Hand-over after my visit to a distributor who supplies feed mills and plastics moulders.

Their customers test moisture beside the line. An oven test takes hours, and by then the batch is bagged. They want a halogen moisture analyzer: a bench instrument that weighs a small sample, dries it under a halogen lamp, weighs it again and shows the loss. They expect to take 3,000 a year.

What they asked for:
- Samples up to 110 g, read to 0.01 g. Drying at any setting from 40 to 199 °C. A 5 g feed sample done in 15 minutes.
- It takes the trade's foil pans, 90 mm across and 7 mm deep. A hot pan must come out without anyone touching hot metal.
- Shut, it is at most 250 mm wide, 400 deep and 220 high, and 5 kg. Benches may be 10 mm in a metre out of level.
- It opens with one hand, with 8 N at most, and stays open while the sample is spread. A push of 10 N against the open part must not tip it.
- The lamp is dead before there is a 30 mm gap for a hand.
- Cleaning is rough. A 10 N push on whatever carries the pan must not harm the weighing. 20 ml spilt inside must not reach the weighing or the electrics. Loose parts lift out without tools; the case is wiped with 70% ethanol.
- 220 V, 50 Hz, through an IEC 60320 C14 inlet. Data goes out through a nine-pin male D-sub.

Factory cost should stay under 160 euro, or they will go on buying ovens.

We are balance builders. There is no money for multi-stage press tools, and our trimming bench finishes about 15 weighing cells a day.

**Design reasoning**

**A balance under a heater**

The two halves of this instrument work against each other. A 400 W lamp sits a few centimetres above a balance that must show 0.01 g. Heat, moving air and hands are therefore the load cases, more than the 110 g sample.

The cost aim settles the weighing principle. A magnetic force-compensation cell would read finer than anyone asked for, but it would eat most of 160 euro. I take a strain-gauge beam. Three small cells under a platform would also work, but 3,000 instruments would need 9,000 cells, and at 15 a day that is 600 days' trimming. One cell each takes 200 days. So there is one beam, built as a parallel guide, which tolerates a sample lying off centre.

The width settles the layout. The chamber is 185 mm wide; a panel beside it with a 132 mm display would make 317 mm, against 250 allowed. The panel goes in front, sloped at 18°. That rules out a sample drawer, which would have to travel over 90 mm across the keys and lift the pan off its post each time. I choose a hood hinged at the rear, with the lamp inside it.

**Reading 10 mg**

The beam is aluminium 7075-T6, 15 mm wide and 22 high, with four necks 0.4 mm thick. It is rated at 300 g, about twice the sample with pan, support and post. At 1.3 mV/V, with 4.1 V left across the bridge, 300 g gives 5.3 mV, so 10 mg gives 0.18 µV. That is small, and asks for a 24-bit converter on its own quiet supply.

Temperature is the harder part. The beam softens by 0.05% a kelvin, or 50 mg on 100 g. A nickel resistor on the beam offsets this, and a small board beside it trims the zero. The post between pan and beam is PEEK in a carbon-filled grade, 10 mm across and 44 long. With 100 K along it, at 0.9 W/mK, it passes about 0.16 W, or at most 0.3, as the steel stem and screw in its ends leave 24 mm of plain PEEK; stainless would pass nearly 3 W. The carbon leads static to the earthed beam.

I estimate that the beam sinks 0.15 mm a newton. A stop screw each way, set at 0.6 mm, then takes over at 4 N. The necks see 4/2 × 16 / 0.4 = 80 MPa there, far below yield. Nothing else may touch the post or the drip cap on it; their tightest passage, between the rim of the chamber's tube and the cap's lip, leaves 1 mm, and 0.7 with the beam down on its stop.

The beam stands on a 12 mm steel plate of 2.1 kg, which is also ballast. With the hood open I estimate 18 N left on the front feet, 224 mm ahead of the rear one. A backward push at the open hood's upper edge, 368 mm up, tips the case at 18 × 224 / 368 = 11 N. An aluminium plate of that size would bring this down to about 6 N, and fail.

**Keeping the heat upstairs**

The lamp is a bought ring, 90 mm across like the pan. About 0.35 kg of stainless lies in its light; warming that by 180 K takes 32 kJ, or 80 s at 400 W, a small part of 15 minutes.

Around the lamp hangs a polished stainless reflector. It doesn't touch the hood: it hangs on stand-offs, with a 4 mm air gap, in an aluminium heat shield, and only that is screwed to the plastic. I estimate 130 °C on the shield at the top of the range. A cut-out on its tail opens at 170 °C, before the hood yields, and is reset with a pencil.

The plastics follow the temperature. The insert above the heater is PPS-GF40; hood, frame and chamber are PBT-GF30; base and cover are flame-retardant ABS. A stainless floor sheet stands 4 mm above the chamber's plastic floor, and a small fan blows room air between that floor and the cover.

**Hands and spills**

The hood turns on one 4 mm pin, without spring or latch, and as yet without a damper. Its weight needs about 4.4 N at a tab. It balances at 82° and rests against a stop at 100°, so it stays open.

A pin on the hood presses a two-pole switch through a slot 6.5 mm wide. The plunger's full 5 mm of travel, 55 mm from the hinge, is used up at 5°, when the front edge has risen 21 mm.

The pan lies on three wire arms. A separate wire handle reaches under it and takes the pan after 8.2 mm of lift; its plastic grip stands out in front of the shut hood. A loose draft shield surrounds the pan. The support's hub, 31 mm across, overhangs the 29 mm collar round the post, so that drips fall outside. With the support out for cleaning, a spill could run down the post's tube to the cell, so the post wears a PEEK cap. Its brim, 22 mm across, overhangs the 19 mm tube, and its neck closes the keyway in the post's side. The shield's collar has to pass over that brim, so four ribs on the tube keep the shield centred. Liquid that passes the shield collects under the floor sheet and leaves by a drain, a gutter and a side slit. 20 ml would stand 1 mm deep there, and the lowest rim is 4 mm.

Three feet carry the case: two screws in front and a fixed one behind. Two corner pads hang 2 mm clear and only catch a tilt.

**Making 3,000 a year**

The case parts are injection moulded, since their curves, bosses and gutters would take many pieces in sheet metal. Walls are 3 mm in ABS and mostly 2.5 in the hot parts, with about 1° of draft, and slides form the side openings. Without multi-stage press tools, the sheet parts are laser-cut and bent; only the pan gets a drawing tool, of one stroke. Arms, clips and handle come off a CNC wire bender. Lamp, probe, cut-out, switch, fan, display, inlet and level are bought.

**Putting it together**

Feet, inlet and port plate go into the base. The cell is gauged, trimmed and bolted to its plate, the guard goes on, both stops are set, and the plate and boards are screwed in. The cover gets its display, keypad and grommets, then the chamber with fan, switch and floor sheet. The hood is built from insert and window inward to heat shield, reflector and lamp, and closed with its frame. It is pinned and wired to the chamber before the case is closed. Then the cap is glued to the post with silicone; a repair cuts it free. After the earth test the loose parts drop in, the shield first and the pan last, and the balance is calibrated.

**Check against the request**

The model that follows doesn't yet have the two seals and the damper I call for below, and it can't be released until all of them are in.

- 110 g to 0.01 g: not shown yet. The converter's noise has to be worked out against the 0.18 µV of 10 mg; creep under the sample and drift beside the lamp are to be tested.
- 40 to 199 °C, and 5 g in 15 minutes: to be tested, with the heat shield's temperature.
- 90 mm pans: met; the support centres them within about 1 mm.
- Hot pan: it lifts out by the grip, whose temperature is to be tested.
- Size: met, at 223 mm over the hood's tabs, 353 deep over the level's lug, and 184 high, or about 190 with the front feet screwed right out.
- Mass: about 4.4 kg by estimate, to be weighed.
- Uneven bench: met. 10 mm a metre asks 2.4 mm of a front foot, which screws in by 3 and out by 10.
- Opening force 4.4 N: inside the limit by estimate. Open, the hood rests 18° past its balance. The leads across the hinge add some stiffness, so both are to be tested.
- Tipping: backward it takes 11 N, by estimate. From the side the case first rocks onto a corner pad. With 43 N of weight and feet 77 mm from the middle, a push at the open hood's upper corner, 350 mm up, would then tip it at 43 × 77 / 350 = 9.5 N. So the front feet stand 88 mm from the middle and the corner pads 83, and the line between them passes the weight at 84 mm: 43 × 84 / 350 = 10.3 N. The rocking takes about 4 mm off that arm, but the rubber tips over its outer edge, which adds at least 6. The foot wheels reach 218 mm across, within the 223 mm of the tabs. The weight is estimated and the margin small, so the push is to be tested from all sides.
- Lamp dead by 22 mm of gap along the rim, and 25 over the grip: met.
- 10 N push: the stops take it when it comes straight down or up on centre; at the pan's edge or from the side it is to be tested.
- 20 ml spill: missed on the deck behind the chamber's well. In the well it is contained by the sizes, and with the support out for cleaning, the cap keeps it out of the post's tube. On the deck, it could run in where the hood's leads pass through, and some of these carry mains. That opening needs a seal in which the leads' conduit can slide, as the hood draws it up on opening, and the switch's slot one that closes behind the pin, as a rim wouldn't stop what falls straight in. How they close without dragging on the hood has to be worked out. The cap and both seals are to be tested.
- Loose parts without tools: met. Ethanol on the ABS: to be tested.
- Mains inlet and data socket: met.
- Trimming bench and press tools: met.
- 160 euro: not costed, which has to be done before release. The strain-gauge beam, the unsprung hood and the laser-cut sheet serve it.

One weak spot can't stay: the hood falls shut by itself, and a hand may be at the sample. It needs a damper at the hinge that brakes only the way down, so that opening gets no heavier; its size and its room beside the pin have to be worked out.

I accept some other weak spots. The hood isn't sealed, so light shows along its 1.2 mm seam. The keys need about 4 N, because the embossed film is 0.3 mm thick. There is no mains switch; the power key only puts the instrument to sleep.

design.py (build123d, millimetres) builds the pieces and their assembly, and ends with product, the parts list, where each made piece names the folder of its shop programs. Its other words: bodies: what moves as one, the first standing still; joins: how the copies of a body hold; joints: a tree, each at 0 in the pose drawn; holds_by: the pair that keeps a setting, or hand, or load; lifted: off the floor for this move; stops: copies that meet at the end of a range; followers: pushed along until they touch; cables: drawn only; order: each copy with the way it comes from, and how far; show: about six seconds of the product at work; comes_out: pulls right out; carries: the load of its use; yearly: how many are made in a year; spec: the ratings, loads, sizes and flows of such a product; turn: leaves its place by turning. Part 1 of 3:

FILE: design.py
"""Halogen moisture analyzer: a 110 g strain-gauge balance under a hinged hood with a 400 W ring lamp."""
import math
from functools import cache

from build123d import *


# Mouldings. An outline is (half width, front, rear, corner radius, radius of the bowed front); a side line is (y, z, blend radius).
DRAFT, WALL, HOT_WALL = 1, 3, 2.5
BOSS_D, PILOT_D, CLEAR_D, CUP_D, SEAT = 6, 2.2, 3.4, 7, 2.5  # for 2.9 thread-forming screws

# Base and cover
CASE, CASE_Z = (99, 1, 328, 10, 850), 43
KEEL, BOTTOM_Z = (97, 24, 328, 10, 850), 14
NOSE_Z, NOSE_DRAFT = 25, 8
SEAM_Z, TOP_Z, RISER_Z, REVEAL = 59, 85.5, 66, 0.4
SEAM = [(-40, 28, 0), (42, 28, 0), (128, SEAM_Z, 60), (380, SEAM_Z, 0)]
STEP = [(-40, -17, 0), (130, 46, 60), (380, 46, 0)]
RISER_X, RISER_Y, RISER_ANGLE = (31, 89), 320, 68
LIP_INSET, LIP_HIGH = 1.6, 2.9  # the lip runs all round, and over the sockets
SLOPE, PANEL_Y, PANEL_Z = 18, 8, 46
PANEL = Plane(origin=(0, PANEL_Y, PANEL_Z)).rotated((SLOPE, 0, 0))
RISE = math.tan(math.radians(SLOPE))
TOP = [(-40, PANEL_Z - (PANEL_Y + 40) * RISE, 0), (PANEL_Y + (TOP_Z - PANEL_Z) / RISE, TOP_Z, 90), (380, TOP_Z, 0)]
CASE_SCREWS, JOIN_Z = [(x, y) for y in (112, 246) for x in (-78, 78)], 66
WHEELS, WHEEL_D, WHEEL_T, WHEEL_MID, BOLT_Z = [(-88, 81), (88, 81)], 42, 6, 8, 9  # far out, against a push from the side
WHEEL_IN = BOTTOM_Z - WHEEL_MID - WHEEL_T / 2  # how far a foot screws in from level
TIP_D, TIP_T, NUT_SEAT = 12, 3, (8, 10)  # a foot's rubber tip, and the seat of its M6 heat-set insert
PADS, PAD_D, PAD_Z = [(-83, 278), (83, 278)], 24, 8
REAR_FOOT, PAD_LIFT = (0, 305), 2  # the case is levelled on three points; the corner pads stand clear and only catch a tilt
LUG_R, LUG_Z, LEVEL_Y, LEVEL_D, LEVEL_SEAT = 26, 56.5, 339.5, 20, 6
INLET_X, PORT_X, SOCKET_X, SOCKET_Z = -73, 71, 80, 40
INLET_CUT = (20, 27.5)  # IEC 60320 C14 snap-in inlet
DSUB_CUT, DSUB_SHELL, DSUB_SCREWS = (11.4, 20.5), (10.7, 19.3), 25  # nine-pin D-sub, shell size E
PORT, PORT_SCREWS, PORT_T = (35, 38), 40, 2
PLUG_Y, PLUG_Z, PLUG_D = 86, 61, 8
DUCT, DUCT_D = (66, 292), 16  # the leads are sealed into a grommet here with silicone
POST_DUCT_D, POST_FLANGE, POST_SQUEEZE = 20, 2.5, 0.4  # a silicone grommet between cover and post tube keeps out heat, air and liquid

# Keypad and display, measured along the panel
KEYPAD = (92, -4.5, 89, 4, 850)
KEYS = [(x, 15) for x in (-72, -36, 0, 36, 72)] + [(x, v) for v in (36.5, 56.5) for x in (-77.5, 77.5)]
KEY, EMBOSS, FILM, KEYBOARD_T = (16, 14), 0.85, 0.3, 0.8
KEY_HIGH, KEY_TRAVEL = 0.8, 0.25  # the film stands 0.05 clear of each switch
SCREEN, SCREEN_V, DISPLAY, PANE_R = (125, 34), 47, (132, 41, 6), 2  # a clear pane as large as the display is laminated under the film
TAIL_V = 77  # connector under the keypad

# Chamber housing
RIM_Z, DECK_Z, WELL_Z, PAN_Y = 123, 133, 101, 172
CHAMBER, WELL = (92.5, 94.5, 322, 9, 520), (79, 105, 236, 8, 510)
RIM = [(-40, RIM_Z, 0), (222, RIM_Z, 10), (254, DECK_Z, 10), (380, DECK_Z, 0)]
NOTCHES = [(48, 113), (13, 105.5)]  # half width and floor: for the insert's tongue, for the pan handle
SLIT_Y, SLIT_HIGH = (144, 220), 2
PIPS, PIP_D, PIP_HIGH = [(-84, 111), (84, 111)], 5.5, 5
SUMP_Z = WELL_Z - 4  # the floor sheet stands on bosses over an air gap, which keeps the plastic floor near 80 C at 199 C
FLOOR_SCREWS, FLOOR_PEGS = [(x, PAN_Y + y) for y in (-45, 45) for x in (-70, 70)], [(x, PAN_Y) for x in (-30, 30)]
LEGS, LEG_Z = [(-50, 150), (50, 150)], TOP_Z + 1  # in the fan's air, screwed from under the cover
DECK_SCREWS, DECK_JOIN_Z = [(-40, 300), (40, 300)], 120
FLOOR_EARTH, LUG_WELL = (68, 190), (11, 24)  # the earth lug lies flat on the sheet, inside a rim
POST_TUBE, TUBE_BORE, TUBE_TOP, POST_HOLE = 19, 15, 105.5, 24.8  # the tube round the post dams spills
TUBE_RIB, RIB_TOP = (2.5, 24.4), 104  # ribs on the tube centre the draft shield, whose collar has to pass over the post's cap
DRAIN, DRAIN_D, GUTTER = (-68, 182), 5, (-90, 18, 3.5)  # spills leave by a gutter on the cover (its end, width, height) and the left slit
FAN_Z, FAN, FAN_Y, GRILLE_D, SPOKES = 109, 30, 319, 28, 7
SWITCH, SWITCH_Z, SWITCH_EARS, SWITCH_TRAVEL = (66, 268), 122, 34, 5  # under the deck, out of a finger's reach
STRIKER_SPOT = (SWITCH[0], SWITCH[1] - 0.8)  # the middle of the pin's sweep through the deck
SWITCH_SCREWS = [(SWITCH[0] + side * SWITCH_EARS / 2, SWITCH[1]) for side in (-1, 1)]
STRIKER_D, STRIKER_Z, STRIKER_SLOT = 4, SWITCH_Z + 2, (6.5, 10)  # a pin on the hood works it through a slot
LOOM, LOOM_D, LOOM_EYE, BUSH_D = (-77, 304), 8, 11.5, 12  # the hood's leads cross the hinge in a conduit, through a round-edged eye
CLAMP, CLAMP_HOLE, CLAMP_DROP = (-17, 269), 4, 8  # it holds the conduit's other end, beyond a loop that gives 35 to the swing
LOOP_BEND, LOOP_KNEES, LOOP_Z = 20, (40, 54), TOP_Z + 5  # the loop hangs upright between eye and clamp, and rises at these distances from the eye

# Hood
HINGE_Y, HINGE_Z, BARREL_R, KNUCKLE_X, PIN_D, OPEN = 323, 138.5, 5, (27, 57), 4, 100
PIN_HOLE, PIN_PLAY = 4.1, 0.2  # one pin, which is driven out again from its plain end
KNURL = (4.12, 0, 12)  # its crests, 4.2 across, bite 0.1 into the knuckle; drawn plain
HINGE = Axis((0, HINGE_Y, HINGE_Z), (-1, 0, 0))
HOOD, HOOD_GAP, HOOD_LEAN, HOOD_EDGE = (92, 95, 320.5, 9, 520), 1.2, 5, 6
CROWN_Y, CROWN_Z, CROWN_ACROSS, CROWN_ALONG = 225, 183.5, 560, 2400
TAB_Y, TAB, TAB_T = 134, (21, 23), 4
INSERT = [(62.7, 70), (62.7, 178), (45, 257)]
VENT, VENT_PITCH, VENT_SLOT, VENT_RIB = [(38.5, 135), (38.5, 175), (28.5, 218)], 4.8, 2.6, 4
WINDOW, WINDOW_Z, PANE = (82, 29), 145.5, (92, 36, 3)
PANE_SEAT = Plane(origin=(0, 101.3, WINDOW_Z)).rotated((90 - HOOD_LEAN, 0, 0))
FRAME = (88.5, 105.5, 316.5, 6, 900)
FRAME_SCREWS = [(-78, 128), (78, 128), (-45, 295), (45, 295)]
INSERT_SCREWS = [(-48, 125), (48, 125), (-42, 224), (42, 224)]

# Heater
SHEET, BEND = 0.6, 0.6
REFLECTOR, CEILING_Z, FLUE_D = (124, 118, 34), 163, 34
BACK_Y = PAN_Y + REFLECTOR[1] / 2
LAMP_Z, RING_R, TUBE_D, LEG_X, LEG_END = 149, 40, 10, 13, 70
PROBE_Z, PROBE_LONG = 144, 40  # it ends 19 from the pan's middle, clear of a 100 g weight
CLIP_D, CLIP_BEND, CLIP_LOOP, CLIP_VEE, NECK_CLIP_Y = 1, 1.5, 2.1, 30, 51
# The reflector hangs on stand-offs in an aluminium heat shield, and only that touches the hood. The shield evens out the heat and runs
# near 130 C at 199 C; the cut-out on its tail opens at 170 C, 35 under the heat at which the hood's plastic yields
SKIN_GAP, SKIN_T, SKIN_BEND, SKIN_TAIL, STANDOFF_D = 4, 1, 1.5, 38, 4.2
SKIN_Z, SKIN_HALF = CEILING_Z + SKIN_GAP, REFLECTOR[0] / 2 + SKIN_GAP + SKIN_T
SOCKET_FOOT = SKIN_Z + SKIN_T
HANGERS, CLIP_SPOTS = [(x, PAN_Y + y) for y in (-36, 36) for x in (-54, 54)], [(0, PAN_Y - RING_R), (0, PAN_Y + NECK_CLIP_Y)]
CUTOUT, CUTOUT_EARS, CUTOUT_HIGH, RESET_BORE = (42, 248), 24, 12, 5.5
CUTOUT_SCREWS = [(CUTOUT[0], CUTOUT[1] + side * CUTOUT_EARS / 2) for side in (-1, 1)]
TERMINAL, TERMINAL_SIZE, HOOD_EARTH = (-36, 257), (20, 18, 15), (0, 260)

# Draft shield, pan support, pan handle and pan
SHIELD, SHIELD_Z, SHIELD_HOLE = (124, 116, 20.5), WELL_Z + SHEET, 27.2
SHIELD_NOTCH, LAP, LAP_Z, LAP_PLAY = [(-11, 4), (11, 4), (16.5, 22), (-16.5, 22)], 8, 2.4, 0.1
COLLAR_D, COLLAR_HIGH, COLLAR_EDGE, SPIGOT_D, SPIGOT_LONG = 29, 4, 0.5, 27, 0.5
PAN_D, PAN_FLAT, PAN_HIGH, PAN_Z = 90, 83, 7, 112  # the trade's 90 mm pan
PAN_T = 0.4
HUB_D, HUB_T, HUB_BOSS, STEM_D, STEM_PLAY, STEM_LONG, POST_TOP = 31, 1.8, 9, 5, 0.08, 10, 105
CAP_D, CAP_NECK, CAP_Z, CAP_LIP = 22, 12, (-7, 2, 3), (0.8, 0.8)  # the post's drip cap: foot, brim and top, from the post's top; the lip's width and height
CROSS_PIN, CROSS_Z, KEYWAY, KEYWAY_LEAD = (2, 6), 2.2, (2.5, 4), 0.8  # the support seats at one angle, its arms between the handle's fingers
ARM_D, ARM_BEND, ARM_R = 1.6, 2.4, 42.6  # the tips centre the pan within 1
CRADLE_D, CRADLE_BEND, CRADLE_R, CRADLE_Z, GRIP_WIRE_Z = 1.6, 2.4, 50.5, 120, 107.7
FINGER_Z = SHIELD_Z + SHEET + CRADLE_D / 2
GRIP, GRIP_Y, GRIP_NECK, GRIP_END = (39, 28), 84.5, 20, 104

# Load cell of 300 g and 1.3 mV/V. It moves 0.15 mm a newton, and meets a stop screw at 3.9 N either way
MOUNT_Z, PLATE, PLATE_Y, PLATE_T, PLATE_R = 26, (140, 162), 183, 12, 5
PLATE_Z = MOUNT_Z + PLATE_T
PLATE_SCREWS = [(x, PLATE_Y + y) for y in (-71, 0, 71) for x in (-62, 62)]
BEAM_W, BEAM_H, BEAM_Y, FOOT_Y, FOOT_H, NECK = 15, 22, (-8, 90), 60, 3, 0.4
NECK_Y, WAIST, BEAM_SCREWS, STOP_Y, STOP_GAP, ROOF_GAP = (20, 52), 12, (70.5, 79.5), 12, 0.6, 2
DOWELS, DOWEL_D, DOWEL_IN, DOWEL_PLAY = (64, 86), 3, 4, 0.02  # they keep the post within 0.2 of its place
DOWEL_SLOT = (3.6, 3.05)  # the rear one stands in a slot along the beam, which takes up the scatter of their distance
BEAM_Z = PLATE_Z + FOOT_H
POST_D, POST_FLAT, POST_STEP, FLAT_LONG, STEP_Y = 10, 4, 2, 2.5, 4.1  # a flat on the post's foot lies against a step in the beam
POST_Z = BEAM_Z + BEAM_H - POST_STEP
GUARD_Y, GUARD_T, GUARD_FLANGE, GUARD_SCREW, GUARD_FLAP = 209, 1, 14, 34, 47
GUARD_HOLES = [(0, 14), (STOP_Y, STANDOFF_D)]  # for the post, and for the lift stop's nut
GUARD = (52, 106, FOOT_H + BEAM_H + ROOF_GAP + GUARD_T)
PLATE_EARTH = (48, 236)
SPAN_Y, BRIDGE, BRIDGE_Y = 76, (24, 22, 0.8), 77  # a nickel resistor on the beam offsets its softening, 0.05% a kelvin; a board beside it trims the zero
BRIDGE_PLUG, BRIDGE_PADS = (-5, 5), {net: (9, 8 - 3.2 * i) for i, net in enumerate(("AVDD", "TOP", "SIG+", "SIG-", "ZERO", "DRIFT"))}
BRIDGE_ARMS = [("TOP", "SIG+"), ("TOP", "SIG-"), ("SIG+", "ZERO"), ("SIG-", "DRIFT"), ("AVDD", "TOP")]  # the four gauges, then the nickel resistor

# Boards and their connectors
BOARD_T = 1.6
POWER, POWER_Y, MAIN, MAIN_Y = (110, 52), 294, (120, 64), 66
POWER_HOLES = [(x, y) for y in (-21, 21) for x in (-50, 50)]
BUZZER, SOUND_SLOT = (44, -12), (15, 2)
MAIN_HOLES = [(x, y) for y in (-27, 27) for x in (-55, 55)]
POWER_PLUGS = {"mains": (-48, 0), "heater": (-16, 20), "link": (40, -8), "fan": (40, 10)}
MAIN_PLUGS = {"link": (40, 26), "cell": (-30, 26), "probe": (-8, 26), "serial": (23, 26), "display": (-24, -26), "keys": (6, -26), "hood": (8, 26)}

ON_BASE = (Align.CENTER, Align.CENTER, Align.MIN)
HANGING = (Align.CENTER, Align.CENTER, Align.MAX)
CUT, KEEP = Mode.SUBTRACT, Mode.INTERSECT
FLIP, TO_REAR, TO_FRONT = (180, 0, 0), (-90, 0, 0), (90, 0, 0)


def lean(height, angle=DRAFT):
    return height * math.tan(math.radians(angle))


def polar(r, angle, across=0):
    return tuple(Vector(r, across).rotate(Axis.Z, angle))[:2]


def plan(outline, inset=0):
    """An outline with a bowed front and round corners."""
    half, front, rear, corner, bow = outline
    with BuildSketch() as s:
        with Locations((0, rear - inset)):
            Rectangle(2 * (half - inset), 400, align=(Align.CENTER, Align.MAX))
        with Locations((0, front + bow)):
            Circle(bow - inset, mode=KEEP)
        fillet(s.vertices(), corner - inset)
    return s.face()


def mirrored(points, radius, grow=0):
    """An outline from the corners of its right half."""
    with BuildSketch() as s:
        Polygon(*points, *[(-x, y) for x, y in points[::-1]], align=None)
        if grow:
            offset(amount=grow, kind=Kind.INTERSECTION)
        fillet(s.vertices(), radius + grow)
    return s.face()


def prism(face, z0, z1, draft=DRAFT):
    """The face at z0, drawn to z1 and narrowing by the draft."""
    face = face.moved(Location((0, 0, z0)))
    return Solid.extrude_taper(face if face.normal_at().Z * (z1 - z0) > 0 else -face, (0, 0, z1 - z0), draft)


def under(line, dz=0, dy=0):
    """All that lies under a side line."""
    with BuildPart() as p:
        with BuildSketch(Plane.YZ) as s:
            Polygon((380 + dy, -40), *[(y + dy, z + dz) for y, z, _ in line[::-1]], (-40 + dy, -40), align=None)
            for y, z, radius in line:
                if radius:
                    fillet(s.vertices().sort_by_distance((y + dy, z + dz, 0))[0], radius)
        extrude(amount=160, both=True)
    return p.part


def block(x, y, z):
    return Solid.make_box(x[1] - x[0], y[1] - y[0], z[1] - z[0], Plane((x[0], y[0], z[0])))


def pegs(places, d, z0, z1, draft=DRAFT):
    """Upright cones, d across at z1 and widening toward z0."""
    r, high = d / 2, abs(z1 - z0)
    seats = [Plane((x, y, z0), z_dir=(0, 0, z1 - z0)) for x, y in places]
    return [Solid.make_cone(r + lean(high, draft), r, high, s) if draft else Solid.make_cylinder(r, high, s) for s in seats]


def boss(places, root, tip):
    """Feature: bosses for thread-forming screws."""
    add(pegs(places, BOSS_D, root, tip))
    add(pegs(places, PILOT_D, tip, root + math.copysign(1, tip - root), 0.6), mode=CUT)


def cup(places, root, tip, mouth):
    """Feature: hollow pillars from root up to tip, open at mouth, with a seat for a screw's head."""
    add(pegs(places, CUP_D + 4, root, tip))
    add(pegs(places, CUP_D, mouth, tip - SEAT), mode=CUT)
    add(pegs(places, CLEAR_D, root, tip, 0), mode=CUT)


def wire(points, d, radius):
    with BuildPart() as p:
        with BuildLine() as path:
            FilletPolyline(*points, radius=radius)
        with BuildSketch(Plane(points[0], z_dir=Vector(points[1]) - Vector(points[0]))):
            Circle(d / 2)
        sweep(path=path.wire())
    return p.part


def both_sides(half):
    return half + [(-x, y, z) for x, y, z in half[::-1]]


def tray(width, length, height):
    """A sheet with four walls folded up."""
    edge = BEND + SHEET
    with BuildPart() as p:
        for side, span, run in ((Plane.XZ, width, length), (Plane.YZ, length, width)):
            with BuildSketch(side):
                with Locations((0, height)):
                    RectangleRounded(span, 2 * height, edge)
                    RectangleRounded(span - 2 * SHEET, 2 * (height - SHEET), BEND, mode=CUT)
                    Rectangle(span, height, align=(Align.CENTER, Align.MIN), mode=CUT)
            extrude(amount=run / 2 - edge, both=True)
    return p.part


def moved(places, y):
    return [(u, v + y) for u, v in places]


# ---------------------------------------------------------------- case
REAR = Plane(origin=(0, CASE[2], CASE_Z), x_dir=(-1, 0, 0), z_dir=(0, 1, -lean(1)))  # the base's rear face, seen from behind


def on_rear(x, z=SOCKET_Z, out=0):
    return REAR.location * Location((-x, z - CASE_Z, out))


@cache
def base_body(inset=0):
    head = inset - lean(75 - CASE_Z)
    keel = prism(plan(KEEL, head), 75, BOTTOM_Z + inset)
    keel = keel if inset else keel.fillet(3, keel.edges().group_by(Axis.Z)[0])
    with BuildPart() as p:
        add(prism(plan(CASE, head), 75, NOSE_Z))
        add(prism(plan(CASE, inset + lean(CASE_Z - NOSE_Z)), NOSE_Z, BOTTOM_Z + inset, NOSE_DRAFT))
        add(under(STEP, inset), mode=CUT)
        add(keel)
        add(pegs(PADS + [REAR_FOOT], PAD_D - 2 * inset, BOTTOM_Z + 3, PAD_Z + inset, 5))
    return p.part


def under_seam(gap=0, play=0):
    """The base's side of the seam, which rises over the two sockets."""
    left, right = RISER_X[0] - gap - play, RISER_X[1] + gap + play
    with BuildPart() as p:
        add(under(SEAM, gap))
        with BuildSketch(Plane.XZ.offset(-RISER_Y)):
            with Locations(((left + right) / 2, SEAM_Z - 1), (-(left + right) / 2, SEAM_Z - 1)):
                Trapezoid(right - left, RISER_Z + gap - SEAM_Z + 1, RISER_ANGLE, align=(Align.CENTER, Align.MIN))
        extrude(amount=-60)
    return p.part


def lip(play=0):
    with BuildPart() as p:
        extrude(plan(CASE, LIP_INSET - play), 80, dir=(0, 0, 1))
        add(under_seam(LIP_HIGH, play), mode=KEEP)
        add(under_seam(-1), mode=CUT)
    return p.part


def level_lug():
    with BuildPart() as p:
        add(pegs([(0, CASE[2])], 2 * LUG_R - 5, LUG_Z, LUG_Z - 10, 14))
        fillet(p.edges().filter_by(GeomType.CIRCLE), 1)
        add(pegs([(0, CASE[2])], 2 * LUG_R - 10, LUG_Z - 10, LUG_Z - WALL), mode=CUT)
        add(pegs([(0, LEVEL_Y)], LEVEL_D + 4, LUG_Z - 1, LUG_Z - LEVEL_SEAT - 2.5))
        add(pegs([(0, LEVEL_Y)], LEVEL_D + 0.2, LUG_Z, LUG_Z - LEVEL_SEAT), mode=CUT)
        add(block((-40, 40), (280, CASE[2] - 1), (0, 90)), mode=CUT)
    return p.part


def make_base():
    floor = BOTTOM_Z + WALL - 1
    with BuildPart() as p:
        add(base_body())
        add(under_seam(), mode=KEEP)
        add(lip())
        add(base_body(WALL), mode=CUT)
        add(level_lug())
        cup(CASE_SCREWS, floor, JOIN_Z, BOTTOM_Z)
        boss(PLATE_SCREWS + moved(POWER_HOLES, POWER_Y) + moved(MAIN_HOLES, MAIN_Y), floor, MOUNT_Z)
        # Towers for the levelling feet, with seats for M6 inserts
        add(pegs(WHEELS, 13.5, floor, 40.5))
        add(pegs(WHEELS, NUT_SEAT[0], BOTTOM_Z, BOTTOM_Z + NUT_SEAT[1] + 1, 0) + pegs(WHEELS, 7, BOTTOM_Z + NUT_SEAT[1] + 1, 38), mode=CUT)
        with BuildSketch(Plane.XY.offset(BOTTOM_Z)):
            with Locations(moved([BUZZER], MAIN_Y)), GridLocations(0, 4, 1, 5):  # sound slots
                SlotOverall(*SOUND_SLOT)
        extrude(amount=WALL, mode=CUT)
        with Locations(on_rear(INLET_X)):
            Box(*INLET_CUT, 8, mode=CUT)
        with Locations(on_rear(PORT_X + 1)):
            Box(PORT[0] - 6, PORT[1] - 5, 8, mode=CUT)
        with Locations(on_rear(PORT_X)), GridLocations(0, PORT_SCREWS, 1, 2):
            Cylinder(CLEAR_D / 2, 8, mode=CUT)
    return p.part


@cache
def cover_body(inset=0):
    with BuildPart() as p:
        add(prism(plan(CASE, inset - lean(CASE_Z - 20)), 20, 100))
        add(under(TOP, -inset, inset), mode=KEEP)
        fillet([e for e in p.edges() if e.bounding_box().min.Z > 30 and abs(e.center().X) > 1 or e.center().Z > 30 and not 10 < e.center().Y < 320], max(4 - inset, 1))
    return p.part


def keypad_face(grow=0):
    """The keypad's outline; its rear edge follows the chamber's bow."""
    half, front, rear, corner, bow = KEYPAD
    with BuildSketch() as s:
        add(plan((half, front, 120, corner, bow), -grow))
        with Locations((0, rear + CHAMBER[4])):
            Circle(CHAMBER[4] - grow, mode=CUT)
        fillet(s.vertices().group_by(Axis.Y)[-1], corner + grow)
    return s.face()


def display_pocket(grow=0):
    """An upright pocket whose floor slopes with the panel."""
    length, width, depth = DISPLAY
    floor = PANEL.offset(-FILM - KEYBOARD_T - depth - grow)
    middle = PANEL.from_local_coords((0, SCREEN_V, -FILM - KEYBOARD_T - depth / 2))
    with BuildSketch() as s:
        with Locations((0, middle.Y)):
            RectangleRounded(length + 3 + 2 * grow, width + 3 + 2 * grow, 1.5 + grow)
    return prism(s.face(), 80, 35).split(floor)


def gutter():
    """A kerb round the place where the drain drips, open toward the slit."""
    end, width, high = GUTTER
    with BuildSketch() as s:
        with Locations((end, DRAIN[1])):
            SlotCenterToCenter(2 * (DRAIN[0] - end), width + 3.6)
            SlotCenterToCenter(2 * (DRAIN[0] - end), width, mode=CUT)
            Rectangle(100, 100, align=(Align.MIN, Align.CENTER), mode=KEEP)
    return prism(s.face(), TOP_Z - 0.5, TOP_Z + high)


def make_cover():
    roof = TOP_Z - WALL + 1
    with BuildPart() as p:
        add(cover_body())
        add(cover_body(WALL) - display_pocket(2.5), mode=CUT)
        add(under_seam(REVEAL), mode=CUT)
        add(lip(0.25), mode=CUT)
        for x, y in CASE_SCREWS:
            boss([(x, y)], min(TOP_Z, PANEL_Z + (y - PANEL_Y) * RISE) - 2.5, JOIN_Z)
        cup(DECK_SCREWS, roof, DECK_JOIN_Z, roof - 1)
        cup(LEGS, roof, LEG_Z, roof - 1)
        add(gutter())
        extrude(PANEL.offset(-FILM - KEYBOARD_T) * keypad_face(0.4), 3, dir=(0, 0, 1), mode=CUT)
        add(display_pocket(), mode=CUT)
        for v, size in ((TAIL_V, (22, 9)), (SCREEN_V, (40, 20))):
            with Locations(PANEL.from_local_coords((0, v, -4))):
                Box(*size, 30, mode=CUT)
        add(pegs([DUCT], DUCT_D, TOP_Z - WALL, TOP_Z, 0) + pegs([(0, PAN_Y)], POST_DUCT_D, TOP_Z - WALL, TOP_Z, 0), mode=CUT)
        with Locations(Location((CASE[0], PLUG_Y, PLUG_Z), (0, 90, 0))):
            Cylinder(PLUG_D / 2, 10, mode=CUT)
    return p.part


def key_pads(z):
    with BuildSketch() as s:
        with Locations(*KEYS):
            RectangleRounded(KEY[0] + lean(z, 22.5) * 2, KEY[1] + lean(z, 22.5) * 2, 2.5 + lean(z, 22.5))
    return [prism(f, z, z + EMBOSS, 45) for f in s.faces()]


def make_keypad():
    with BuildPart() as p:
        extrude(keypad_face(), FILM, dir=(0, 0, 1))
        add(key_pads(FILM))
        add(key_pads(0), mode=CUT)
        with BuildSketch():
            with Locations((0, SCREEN_V)):
                RectangleRounded(*SCREEN, 1.5)
        extrude(amount=FILM, mode=CUT)
    return p.part


def make_key_board():
    with BuildPart() as p:
        with BuildSketch():
            add(keypad_face())
            with Locations((0, SCREEN_V)):
                RectangleRounded(DISPLAY[0] + 1, DISPLAY[1] + 1, 1, mode=CUT)
        extrude(amount=KEYBOARD_T)
    return p.part


def make_display_pane():
    with BuildPart() as p:
        with BuildSketch():
            RectangleRounded(*DISPLAY[:2], PANE_R)
        extrude(amount=KEYBOARD_T)
    return p.part


def make_board(size, holes):
    with BuildPart() as p:
        with BuildSketch():
            Rectangle(*size)
            with Locations(*holes):
                Circle(1.6, mode=CUT)
        extrude(amount=BOARD_T)
    return p.part


def make_power_board():
    return make_board(POWER, POWER_HOLES)


def make_main_board():
    return make_board(MAIN, MAIN_HOLES)


def make_port_plate():
    with BuildPart() as p:
        with BuildSketch() as s:
            RectangleRounded(*PORT, 4)
            with GridLocations(0, PORT_SCREWS, 1, 2):
                Circle(4.5)
            fillet([v for v in s.vertices() if abs(v.X) < 5 and abs(abs(v.Y) - PORT[1] / 2) < 0.01], 3)
            with GridLocations(0, PORT_SCREWS, 1, 2):
                Circle(CLEAR_D / 2, mode=CUT)
            with Locations((PORT_X - SOCKET_X, 0)):
                RectangleRounded(*DSUB_CUT, 2, mode=CUT)
                SlotCenterToCenter(DSUB_SCREWS, 3.2, rotation=90, mode=CUT)
        extrude(amount=PORT_T)
    return p.part


def make_foot_wheel():
    """The levelling foot, moulded over the head of an M6 bolt."""
    r, low, top = WHEEL_D / 2, WHEEL_MID - WHEEL_T / 2, WHEEL_MID + WHEEL_T / 2
    with BuildPart() as p:
        with BuildSketch(Plane.XZ) as s:
            Polygon((0, TIP_T), (TIP_D / 2 + 0.2, TIP_T), (TIP_D / 2 + 0.3, 1.5), (7.8, 1.5), (8.5, low), (r - 0.2, low), (r, WHEEL_MID), (r - 0.2, top), (r - 3.2, top), (r - 3.6, low + 3), (8.4, low + 3), (8, top), (0, top), align=None)
            fillet([v for v in s.vertices() if r - 1 < v.X < r - 0.1], 2)
        revolve()
        add([prism(Face(Wire.make_circle(1, Plane((*polar(r + 0.2, a), 0)))), WHEEL_MID, z, -1) for a in range(15, 360, 30) for z in (low - 1, top + 1)], mode=CUT)
        add(make_foot_bolt().moved(Location((0, 0, BOLT_Z), (180, 0, 0))), mode=CUT)
    return p.part


# ---------------------------------------------------------------- chamber
def notch(half, floor, y1, grow=0):
    with BuildPart() as p:
        with BuildSketch(Plane.XZ.offset(-80)):
            Polygon(*[(s * (half + grow + lean(z - floor, 8)), z) for s, z in ((-1, floor - grow), (1, floor - grow), (1, 135), (-1, 135))], align=None)
        extrude(amount=80 - y1)
    return p.part


@cache
def chamber_body(inset=0):
    with BuildPart() as p:
        add(prism(plan(CHAMBER, inset - lean(RIM_Z - 60)), 60, 150))
        add(under(RIM, -inset), mode=KEEP)
        if not inset:
            fillet([e for e in p.edges() if e.bounding_box().min.Z > 100 and not (abs(e.center().X) < 1 and 110 < e.center().Y < 310)], 2)
        well = prism(plan(WELL, -inset - lean(140 - RIM_Z, 2)), 140, SUMP_Z - inset, 2)
        add(well.chamfer(0.8 + inset / 2, None, well.edges().group_by(Axis.Z)[0]), mode=CUT)
        add([notch(half, floor, 117, inset) for half, floor in NOTCHES], mode=CUT)
    return p.part


def hinge_bar(x0, x1, d):
    return Solid.make_cylinder(d / 2, x1 - x0, Plane((x0, HINGE_Y, HINGE_Z), z_dir=(1, 0, 0)))


def fan_slot():
    """Two channels into which the fan slides from below, and its stop."""
    half, back, roof = FAN / 2 + 0.2, FAN_Y + 2, DECK_Z - 1
    with BuildSketch() as s:
        Polygon((half, back), (half, back - 12.2), (half - 2.5, back - 12.2), (half - 2.5, back - 14.4), (half + 2.2, back - 14.4), (half + 2.2, back), align=None)
        mirror(about=Plane.YZ)
    ribs = [prism(f, roof, FAN_Z - FAN / 2 + 2, 0.5) for f in s.faces()]
    return ribs + pegs([(x, FAN_Y - 5) for x in (-10, 10)], 3, roof, FAN_Z + FAN / 2)


def oblong(spot, size, z0, z1, grow=0):
    """An upright with round ends, which lies along y."""
    with BuildSketch() as s:
        with Locations(spot):
            SlotOverall(size[1] + 2 * grow, size[0] + 2 * grow, rotation=90)
    return prism(s.face(), z0, z1)


def lug_well(grow=0):
    return oblong((FLOOR_EARTH[0], FLOOR_EARTH[1] + (LUG_WELL[1] - LUG_WELL[0]) / 2), LUG_WELL, SUMP_Z - HOT_WALL, WELL_Z, grow)


def make_chamber():
    inner, outer = KNUCKLE_X
    with BuildPart() as p:
        add(chamber_body())
        add([pip.fillet(1.2, pip.edges().sort_by(Axis.Z)[-1:]) for pip in pegs(PIPS, PIP_D, RIM_Z - 1, RIM_Z + PIP_HIGH, 10)])
        add([chamber_body(HOT_WALL), *pegs(PIPS, 2.2, RIM_Z - HOT_WALL, RIM_Z + PIP_HIGH - HOT_WALL, 5)], mode=CUT)
        add(under(TOP), mode=CUT)
        add(block((-110, 110), SLIT_Y, (70, TOP_Z + SLIT_HIGH)), mode=CUT)
        for x in ((-outer, -inner), (inner, outer)):
            add([hinge_bar(*x, 2 * BARREL_R), block(x, (HINGE_Y - BARREL_R, HINGE_Y - 1.5), (DECK_Z - 2, HINGE_Z)), block(x, (HINGE_Y - 2, HINGE_Y), (HINGE_Z - BARREL_R, HINGE_Z))])
        add(hinge_bar(-outer, outer, PIN_HOLE), mode=CUT)
        add(fan_slot())
        boss(DECK_SCREWS, DECK_Z - HOT_WALL + 1, DECK_JOIN_Z)
        # The well's floor: the post tube, blind bosses and pegs for the sheet, the legs, the lug's well and the drain
        floor, tube_foot = SUMP_Z - 1, TOP_Z + POST_FLANGE - POST_SQUEEZE
        add([*pegs([(0, PAN_Y)], POST_TUBE, floor, TUBE_TOP), *pegs([(0, PAN_Y)], POST_TUBE, floor, tube_foot), *pegs([DRAIN], DRAIN_D + 3, floor, TOP_Z + 5), lug_well(2)])
        rib = oblong((0, PAN_Y), TUBE_RIB, floor, RIB_TOP)
        add([rib, rib.rotate(Axis((0, PAN_Y, 0), (0, 0, 1)), 90)])
        add(pegs(FLOOR_SCREWS, BOSS_D, floor, WELL_Z) + pegs(FLOOR_SCREWS, BOSS_D, floor, WELL_Z - 11.5) + pegs(FLOOR_PEGS, 3, floor, WELL_Z))
        boss(LEGS, floor, LEG_Z)
        add([*pegs([(0, PAN_Y)], TUBE_BORE, tube_foot, TUBE_TOP), *pegs([DRAIN], DRAIN_D, TOP_Z, SUMP_Z), lug_well(), *pegs(FLOOR_SCREWS, PILOT_D, WELL_Z, WELL_Z - 9.7, 0.6)], mode=CUT)
        # The deck: the switch's bosses, its rimmed slot, the conduit's eye and the clamp's hole
        boss(SWITCH_SCREWS, DECK_Z - HOT_WALL + 1, SWITCH_Z)
        add(oblong(STRIKER_SPOT, STRIKER_SLOT, DECK_Z - 1, DECK_Z + 1.5, 2))
        add([oblong(STRIKER_SPOT, STRIKER_SLOT, DECK_Z - HOT_WALL, DECK_Z + 1.5), *pegs([CLAMP], CLAMP_HOLE, DECK_Z - HOT_WALL, DECK_Z, 0)], mode=CUT)
        with Locations((*LOOM, DECK_Z - HOT_WALL / 2)):
            Cylinder(LOOM_EYE / 2 + 2, HOT_WALL, mode=CUT)
            Torus(LOOM_EYE / 2 + 2, 2)
        with BuildSketch(Plane((0, CHAMBER[2] + 2, FAN_Z), x_dir=(-1, 0, 0), z_dir=(0, 1, 0))):
            Circle(GRILLE_D / 2)
            Circle(5.5, mode=CUT)
            with PolarLocations(4.6, SPOKES):
                Rectangle(1.8, GRILLE_D / 2, align=(Align.CENTER, Align.MAX), mode=CUT)
        extrude(amount=-5, mode=CUT)
    return p.part


def make_floor_sheet():
    with BuildPart() as p:
        with BuildSketch():
            add(plan(WELL, 2.5))
            with Locations(*FLOOR_SCREWS, FLOOR_EARTH):
                Circle(CLEAR_D / 2, mode=CUT)
            with Locations((0, PAN_Y)):
                Circle(POST_HOLE / 2, mode=CUT)
        extrude(amount=SHEET)
    return p.part


# ---------------------------------------------------------------- hood
def crown_z(x, y):
    return CROWN_Z - x**2 / (2 * CROWN_ACROSS) - (y - CROWN_Y) ** 2 / (2 * CROWN_ALONG)


@cache
def hood_body(inset=0):
    def sag(i, radius):
        return (-1 if i else 1) * 150**2 / (2 * radius)

    crown = Face.make_bezier_surface([[(150 * i, CROWN_Y + 150 * j, CROWN_Z - inset + sag(i, CROWN_ACROSS) + sag(j, CROWN_ALONG)) for j in (-1, 0, 1)] for i in (-1, 0, 1)])
    with BuildPart() as p:
        add(Solid.extrude(crown, (0, 0, -100)))
        for z in (105, 195):
            with BuildSketch(Plane.XY.offset(z)):
                add(plan((HOOD[0], HOOD[1] + lean(z - RIM_Z, HOOD_LEAN - DRAFT), *HOOD[2:]), inset + lean(z - RIM_Z)))
        loft(ruled=True, mode=KEEP)
        fillet([e for e in p.edges() if e.bounding_box().min.Z > 150], HOOD_EDGE - inset)
    return p.part


def insert_field(grow=0):
    return prism(mirrored(INSERT, 5, grow), CROWN_Z + 1, 110, 4)


def hood_tab(side):
    with BuildPart() as p:
        with BuildSketch(Plane.XY.offset(RIM_Z + HOOD_GAP)):
            with Locations((HOOD[0] - 1.5, TAB_Y)):
                Ellipse(*TAB)
        with BuildSketch(Plane.XY.offset(RIM_Z + HOOD_GAP + 10)):
            with Locations((HOOD[0] - 1.5, TAB_Y)):
                Ellipse(TAB[0] - 2, TAB[1] - 2)
        loft()
        with BuildSketch(Plane.XZ):  # the top blends into the wall
            with Locations((HOOD[0] - 0.6, RIM_Z + HOOD_GAP + TAB_T)):
                RectangleRounded(40, 30, 5, align=Align.MIN)
        extrude(amount=-200, mode=CUT)
        add(block((0, HOOD[0] - 1.5), (0, 200), (100, 150)), mode=CUT)
    return p.part if side > 0 else p.part.mirror(Plane.YZ)


def make_hood():
    inner, outer = KNUCKLE_X
    with BuildPart() as p:
        add(hood_body())
        add(insert_field(0.3) - hood_body(HOT_WALL), mode=CUT)
        add(hood_body(HOT_WALL) - (insert_field(0.3 + HOT_WALL) - hood_body(2 * HOT_WALL)), mode=CUT)
        add(under(RIM, HOOD_GAP), mode=CUT)
        add([hood_tab(side) for side in (-1, 1)])
        add([prism(mirrored([(51, 80), (51, 113)], 2), 120, 190), prism(mirrored(VENT, 1, 3), CROWN_Z, CEILING_Z)], mode=CUT)
        # Sockets for the insert's bosses, and bosses for the frame
        for spot in INSERT_SCREWS:
            add(pegs([spot], CUP_D + 4, crown_z(*spot) - 1.5 * HOT_WALL, SOCKET_FOOT))
        add(pegs(INSERT_SCREWS, CUP_D, CROWN_Z, SOCKET_FOOT + 2) + pegs(INSERT_SCREWS, CLEAR_D, CEILING_Z, CROWN_Z, 0), mode=CUT)
        for spot in FRAME_SCREWS:
            boss([spot], crown_z(*spot) - HOT_WALL / 2, CEILING_Z)
        # Hinge barrel; its heel meets the chamber's rear wall when the hood is open
        add(block((-outer - 0.5, outer + 0.5), (310, 330), (120, HINGE_Z + BARREL_R + 0.7)) - block((0.3 - inner, inner - 0.3), (300, 340), (110, 160)), mode=CUT)
        add(hinge_bar(0.3 - inner, inner - 0.3, 2 * BARREL_R))
        add(block((0.3 - inner, inner - 0.3), (CHAMBER[2], CHAMBER[2] + 3.5), (HINGE_Z - 10, HINGE_Z)).rotate(HINGE, -OPEN))
        add(hinge_bar(-inner, inner, PIN_D + PIN_PLAY), mode=CUT)
    return p.part


def vent_half(y):
    (x0, y0), (x1, y1) = VENT[1:]
    return min(x0, x0 + (x1 - x0) * (y - y0) / (y1 - y0))


def window_opening():
    with BuildSketch() as s:
        RectangleRounded(WINDOW[0] + 1, WINDOW[1] + 1, 2)
    return prism(s.face(), 0, -13, 3).moved(Location((0, HOOD[1] - 3, WINDOW_Z), TO_FRONT))


def make_hood_insert():
    half, floor = NOTCHES[0]
    with BuildPart() as p:
        add(hood_body())
        add(insert_field(), mode=KEEP)
        land = block((-PANE[0] / 2 - 1, PANE[0] / 2 + 1), (80, 112), (RIM_Z + 3, 190)).split(PANE_SEAT)
        add(hood_body(HOT_WALL) - land, mode=CUT)
        add(under(RIM, HOOD_GAP) - notch(half - 1.2, floor + 1.5, 115), mode=CUT)
        for spot in INSERT_SCREWS:
            boss([spot], crown_z(*spot) - HOT_WALL / 2, SOCKET_FOOT + 2)
        add(window_opening(), mode=CUT)
        with BuildSketch(Plane.XY.offset(CROWN_Z)):
            for i in range(int((VENT[2][1] - VENT[0][1]) / VENT_PITCH) + 1):
                y = VENT[0][1] + i * VENT_PITCH
                with Locations((0, y)):
                    Rectangle(2 * vent_half(y), VENT_SLOT)
            Rectangle(VENT_RIB, 500, mode=CUT)
        extrude(amount=-10, mode=CUT)
    return p.part


def make_window():
    with BuildPart() as p:
        Box(*PANE, align=HANGING)
    return p.part


def make_hood_frame():
    with BuildPart() as p:
        with BuildSketch():
            add(plan(FRAME))
            with Locations((0, BACK_Y + 6)):  # open toward the window, and clear of the heater
                RectangleRounded(2 * SKIN_HALF + 5, 200, 4, align=(Align.CENTER, Align.MAX), mode=CUT)
            with Locations(LOOM):
                Circle(BUSH_D / 2, mode=CUT)
            with Locations((-36, 266), (36, 266)), GridLocations(7, 0, 7, 1):
                SlotOverall(16, 3, rotation=90, mode=CUT)
        extrude(amount=150)
        add(under(RIM, PIP_HIGH + HOT_WALL), mode=KEEP)
        # A tube leads a pencil to the cut-out's button and keeps it from the tabs
        add(pegs([CUTOUT], RESET_BORE + 4, RIM_Z, SKIN_Z - CUTOUT_HIGH - 1.5))
        add([under(RIM, PIP_HIGH), *pegs([CUTOUT], RESET_BORE, RIM_Z, SKIN_Z - CUTOUT_HIGH)], mode=CUT)
        add(pegs([SWITCH], STRIKER_D, DECK_Z + PIP_HIGH + 1, STRIKER_Z))
        for z, places in ((RIM_Z, FRAME_SCREWS[:2]), (DECK_Z, FRAME_SCREWS[2:])):
            cup(places, z + PIP_HIGH + 1, CEILING_Z, z + PIP_HIGH)
    return p.part


SKIN_HOLES = [(*p, CLEAR_D) for p in (*INSERT_SCREWS, *CUTOUT_SCREWS, TERMINAL, HOOD_EARTH)] + [(*p, STANDOFF_D) for p in HANGERS + CLIP_SPOTS] + [(0, PAN_Y, FLUE_D)]
SKIRT = REFLECTOR[2] + SKIN_GAP + SKIN_T


def make_heat_shield():
    """A roof with two skirts and a tail; the origin lies in its underside."""
    with BuildPart() as p:
        with BuildSketch(Plane.XZ.offset(-PAN_Y)):
            with Locations((0, SKIN_T - SKIRT)):
                RectangleRounded(2 * SKIN_HALF, 2 * SKIRT, SKIN_BEND + SKIN_T)
                RectangleRounded(2 * (SKIN_HALF - SKIN_T), 2 * (SKIRT - SKIN_T), SKIN_BEND, mode=CUT)
                Rectangle(2 * SKIN_HALF, SKIRT, align=(Align.CENTER, Align.MAX), mode=CUT)
        extrude(amount=REFLECTOR[1] / 2, both=True)
        with BuildSketch():
            with Locations((0, BACK_Y)):
                RectangleRounded(REFLECTOR[0], 2 * SKIN_TAIL, 4)
        extrude(amount=SKIN_T)
        add([pegs([(x, y)], d, 0, SKIN_T, 0)[0] for x, y, d in SKIN_HOLES], mode=CUT)
    return p.part


# The reflector is drawn open side up; in the hood it is turned over about y
REFLECTOR_HOLES = [(x, y - PAN_Y, CLEAR_D) for x, y in HANGERS + CLIP_SPOTS] + [(0, 0, FLUE_D)]
BACK_HOLES = [(x, CEILING_Z - LAMP_Z, TUBE_D + 2.5) for x in (-LEG_X, LEG_X)] + [(0, CEILING_Z - PROBE_Z, 6.4)]
SIGHT, SIGHT_Z = (WINDOW[0], 25), 17


def make_reflector():
    with BuildPart() as p:
        add(tray(*REFLECTOR))
        with BuildSketch():
            for x, y, d in REFLECTOR_HOLES:
                with Locations((x, y)):
                    Circle(d / 2)
        extrude(amount=SHEET, mode=CUT)
        with BuildSketch(Plane.XZ.offset(-REFLECTOR[1] / 2)):
            for x, z, d in BACK_HOLES:
                with Locations((x, z)):
                    Circle(d / 2)
        extrude(amount=SHEET, mode=CUT)
        with BuildSketch(Plane.XZ.offset(REFLECTOR[1] / 2)):
            with Locations((0, SIGHT_Z)):
                RectangleRounded(*SIGHT, 2)
        extrude(amount=-SHEET, mode=CUT)
    return p.part


# Lamp clips: a hairpin under one screw, bent to two jaws that open toward the user. The tube clicks past their flared tips into a vee,
# which holds it by shape; they spring at the ceiling, away from the tube's heat. Drawn 0.2 into the tube
HUG, CLIP_Z = TUBE_D / 2 + CLIP_D / 2 - 0.2, CEILING_Z - SHEET - CLIP_D / 2 - LAMP_Z
JAW = [(5.5, CLIP_Z), *[(HUG / math.cos(math.radians(CLIP_VEE)) - lean(abs(z), CLIP_VEE), z) for z in (3.7, 0, -3.7)], (6.3, -8.7)]


def hairpin(reach):
    """The corners of a clip whose jaws each stand that much further out than one tube needs."""
    return both_sides([(CLIP_LOOP, side * (reach + u), z) for side in (-1, 1) for u, z in JAW[::side]])


CROWN_CLIP, NECK_CLIP = hairpin(0), hairpin(LEG_X)


def make_crown_clip():
    return wire(CROWN_CLIP, CLIP_D, CLIP_BEND)


def make_neck_clip():
    return wire(NECK_CLIP, CLIP_D, CLIP_BEND)


# ---------------------------------------------------------------- the loose stack
def make_draft_shield():
    width, length, height = SHIELD
    outside, edge = width + 2 * (LAP_PLAY + SHEET), BEND + SHEET
    with BuildPart() as p:
        add(tray(*SHIELD))
        with BuildSketch(Plane.XY.offset(LAP_Z)):  # the end walls lap round the corners
            RectangleRounded(outside, length, edge)
            RectangleRounded(outside - 2 * SHEET, length - 2 * SHEET, BEND, mode=CUT)
            Rectangle(outside, length - 2 * (edge + LAP), mode=CUT)
        extrude(amount=height - LAP_Z)
        Cylinder(SHIELD_HOLE / 2, 2 * SHEET, mode=CUT)
        with BuildSketch(Plane.XZ.offset(SHIELD[1] / 2)):
            Polygon(*SHIELD_NOTCH, align=None)
        extrude(amount=SHEET, both=True, mode=CUT)
    return p.part


def make_shield_collar():
    with BuildPart() as p:
        Cylinder(COLLAR_D / 2, COLLAR_HIGH, align=ON_BASE)
        Cylinder(SPIGOT_D / 2, SPIGOT_LONG, align=HANGING)
        chamfer(p.edges().filter_by(GeomType.CIRCLE).sort_by(Axis.Z)[-1], COLLAR_EDGE)
        Hole(POST_HOLE / 2)
        chamfer(p.edges().filter_by(GeomType.CIRCLE).group_by(Axis.Z)[0].sort_by(SortBy.RADIUS)[0], COLLAR_EDGE)
    return p.part


HUB_HIGH = PAN_Z - ARM_D - POST_TOP
ARM = both_sides([(3.5, 6, 0), (3.5, ARM_R, 0), (3.5, ARM_R + 3.5, 6)])


def make_support_hub():
    with BuildPart() as p:
        Cylinder(HUB_BOSS / 2, HUB_HIGH, align=ON_BASE)
        with Locations((0, 0, HUB_HIGH)):
            Cylinder(HUB_D / 2, HUB_T, align=HANGING)
        Cylinder((STEM_D - STEM_PLAY) / 2, STEM_LONG, align=HANGING)
        chamfer(p.edges().sort_by(Axis.Z)[0], 0.7)
        with Locations(Location((0, 0, -CROSS_Z), TO_REAR)):
            Cylinder(CROSS_PIN[0] / 2, HUB_BOSS, mode=CUT)
    return p.part


def make_support_arm():
    return wire(ARM, ARM_D, ARM_BEND)


def finger(angle):
    """The cradle dips under the pan."""
    steps = [(CRADLE_R, 8, CRADLE_Z), (45, 6, FINGER_Z), (30, 6, FINGER_Z)]
    return [(*polar(r, angle, side * t), z) for side, order in ((-1, steps), (1, steps[::-1])) for r, t, z in order]


CORNER_R = CRADLE_R / math.cos(math.radians(30))
NOSE = Vector(polar(CORNER_R, -60)) + Vector(polar(6, -120))  # these corners meet the shield before the cradle can touch the pan
FLAT_END = 4  # the ends are pressed flat and so lock in the grip
CRADLE = both_sides([(5, GRIP_END - 10 - PAN_Y, GRIP_WIRE_Z), (5, -63, GRIP_WIRE_Z), (5, -58.5, CRADLE_Z), (5, -CRADLE_R, CRADLE_Z),
                     (NOSE.X, NOSE.Y, CRADLE_Z), *finger(-30), (*polar(CORNER_R, 0), CRADLE_Z), (*polar(CORNER_R, 60), CRADLE_Z), *finger(90)[:3]])


@cache
def make_cradle():
    with BuildPart() as p:
        add(wire(CRADLE, CRADLE_D, CRADLE_BEND))
        for end in (CRADLE[0], CRADLE[-1]):
            tip, run_out = Plane(end, x_dir=(1, 0, 0), z_dir=(0, 1, 0)), FLAT_END + 1.2 * CRADLE_D
            with Locations(tip):
                Box(4, 4, run_out, align=ON_BASE, mode=CUT)
            for along, wide, thick in ((0, 1.96, 0.4), (FLAT_END, 1.96, 0.4), (run_out, 1.05, 1.05)):
                with BuildSketch(tip.offset(along)):
                    RectangleRounded(wide * CRADLE_D, thick * CRADLE_D, 0.4 * thick * CRADLE_D)
            loft(ruled=True)
    return p.part


GRIP_Z, GRIP_T, GRIP_DROP = NOTCHES[1][1], 4.4, 4
GRIP_LINE = [(-40, GRIP_Z - GRIP_DROP, 0), (89.5, GRIP_Z - GRIP_DROP, 0), (93.5, GRIP_Z, 0), (380, GRIP_Z, 0)]


def make_grip():
    with BuildPart() as p:
        with BuildSketch() as s:
            with Locations((0, GRIP_Y)):
                Ellipse(GRIP[0] / 2, GRIP[1] / 2)
            with Locations((0, GRIP_END)):
                Rectangle(GRIP_NECK, GRIP_END - GRIP_Y, align=(Align.CENTER, Align.MAX))
        extrude(amount=120)
        add(under(GRIP_LINE, GRIP_T, -1), mode=KEEP)
        add(under(GRIP_LINE), mode=CUT)
        add(block((-30, 30), (93.5, 100), (90, 120)) - block((-GRIP_NECK / 2, GRIP_NECK / 2), (80, 110), (80, 130)), mode=CUT)
        with Locations([(2.9 * (i - (4 - row) / 2), GRIP_Y + 2 - 2.4 * row, GRIP_Z - GRIP_DROP + GRIP_T - 0.3) for row in range(5) for i in range(5 - row)]):
            Sphere(1)
        add(make_cradle().moved(Location((0, PAN_Y, 0))), mode=CUT)
    return p.part


def pan_form(inset=0):
    """The pan's outer face, or its inner one, as a solid that runs out past the rim."""
    wall = inset * 0.85
    with BuildPart() as p:
        with BuildSketch(Plane.XZ) as s:
            Polygon((0, inset), (PAN_FLAT / 2 - wall, inset), (PAN_D / 2 - 1.5 - wall, PAN_HIGH - PAN_T + inset), (60, PAN_HIGH - PAN_T + inset), (60, 20), (0, 20), align=None)
            for near, r in (((PAN_FLAT / 2, 0), 1.3 - inset), ((PAN_D / 2, PAN_HIGH), 1 + inset)):
                fillet(s.vertices().sort_by_distance((*near, 0))[0], r)
        revolve()
    return p.part

def make_pan():
    with BuildPart() as p:
        add(pan_form())
        add(pan_form(PAN_T), mode=CUT)
        Cylinder(PAN_D / 2, 3 * PAN_HIGH, mode=KEEP)
    return p.part


# ---------------------------------------------------------------- load cell
TAP_DEEP, DRILL_DEEP, DOWEL_DEEP, PITCH, M4_CLEAR = 11, 14, DOWEL_IN + 2, {3: 0.5, 4: 0.7}, 4.5
PLATE_TAPS = [(0, PAN_Y + STOP_Y, 4), (*PLATE_EARTH, 4), (-GUARD_SCREW, GUARD_Y, 3), (GUARD_SCREW, GUARD_Y, 3)]
PLATE_HOLES = [(x, y, CLEAR_D) for x, y in PLATE_SCREWS] + [(0, PAN_Y + y, M4_CLEAR) for y in BEAM_SCREWS] + [(0, PAN_Y, 12)]
PLATE_DOWELS = [(0, PAN_Y + y, DOWEL_D) for y in DOWELS]


def make_cell_plate():
    with BuildPart() as p:
        with BuildSketch():
            with Locations((0, PLATE_Y)):
                RectangleRounded(*PLATE, PLATE_R)
            for x, y, d in PLATE_TAPS + PLATE_HOLES + PLATE_DOWELS:
                with Locations((x, y)):
                    Circle(d / 2, mode=CUT)
        extrude(amount=PLATE_T)
    return p.part


def make_cell_beam():
    """A parallel guide: two arms on four necks. The origin lies under the post."""
    with BuildPart() as p:
        with BuildSketch(Plane.YZ):
            Polygon((BEAM_Y[0], 0), (FOOT_Y, 0), (FOOT_Y, -FOOT_H), (BEAM_Y[1], -FOOT_H), (BEAM_Y[1], BEAM_H), (BEAM_Y[0], BEAM_H), align=None)
            with Locations([(y, BEAM_H / 2) for y in NECK_Y]):
                Circle(BEAM_H / 2 - NECK, mode=CUT)
            with Locations((sum(NECK_Y) / 2, BEAM_H / 2)):
                Rectangle(NECK_Y[1] - NECK_Y[0], WAIST, mode=CUT)
        extrude(amount=BEAM_W / 2, both=True)
        add(block((-BEAM_W, BEAM_W), (BEAM_Y[0], STEP_Y), (BEAM_H - POST_STEP, BEAM_H)), mode=CUT)
        Cylinder(M4_CLEAR / 2, BEAM_H, align=ON_BASE, mode=CUT)
        with Locations([(0, y, -FOOT_H) for y in BEAM_SCREWS]):
            Cylinder(2, TAP_DEEP, align=ON_BASE, mode=CUT)  # M4
            Cylinder(1.65, DRILL_DEEP, align=ON_BASE, mode=CUT)
        with Locations((0, DOWELS[0], -FOOT_H)):
            Cylinder((DOWEL_D + DOWEL_PLAY) / 2, DOWEL_DEEP, align=ON_BASE, mode=CUT)
        with BuildSketch(Plane.XY.offset(-FOOT_H)):
            with Locations((0, DOWELS[1])):
                SlotOverall(*DOWEL_SLOT, rotation=90)
        extrude(amount=DOWEL_DEEP, mode=CUT)
    return p.part


def make_bridge_board():
    with BuildPart() as p:
        Box(*BRIDGE, align=ON_BASE)
    return p.part


POST_HIGH, POST_BORE = POST_TOP - POST_Z, STEM_LONG + 3


def make_post():
    """Of PEEK, so that the pan's heat doesn't reach the gauges."""
    # The grade is a carbon-filled one, which leads the pan's static charge to the earthed beam
    width, deep = KEYWAY
    with BuildPart() as p:
        Cylinder(POST_D / 2, POST_HIGH, align=ON_BASE)
        Cylinder(2, TAP_DEEP, align=ON_BASE, mode=CUT)  # M4
        Cylinder(1.65, DRILL_DEEP, align=ON_BASE, mode=CUT)
        with Locations((0, 0, POST_HIGH)):
            Cylinder(STEM_D / 2, POST_BORE, align=HANGING, mode=CUT)
            Cone(STEM_D / 2, STEM_D / 2 + 0.5, 0.5, align=HANGING, mode=CUT)
        with BuildSketch(Plane.XZ):
            with Locations((0, POST_HIGH)):
                SlotOverall(2 * deep, width, rotation=90)
                Rectangle(*[(width / 2 + KEYWAY_LEAD) * math.sqrt(2)] * 2, rotation=45)
        extrude(amount=-POST_D, mode=CUT)
        add(block((-POST_D, POST_D), (POST_FLAT, POST_D), (0, FLAT_LONG)), mode=CUT)
    return p.part


def make_post_cap():
    """It leads a spill past the tube while the pan support is out. The origin lies in the post's top."""
    foot, brim, top = CAP_Z
    wide, high = CAP_LIP
    with BuildPart() as p:
        add(stack((CAP_D, brim - high, top)))
        add(stack((CAP_D - 2 * wide, brim - high, brim)), mode=CUT)
        add(stack((CAP_NECK, foot, top)))
        add(stack((POST_D, foot, top)), mode=CUT)
    return p.part
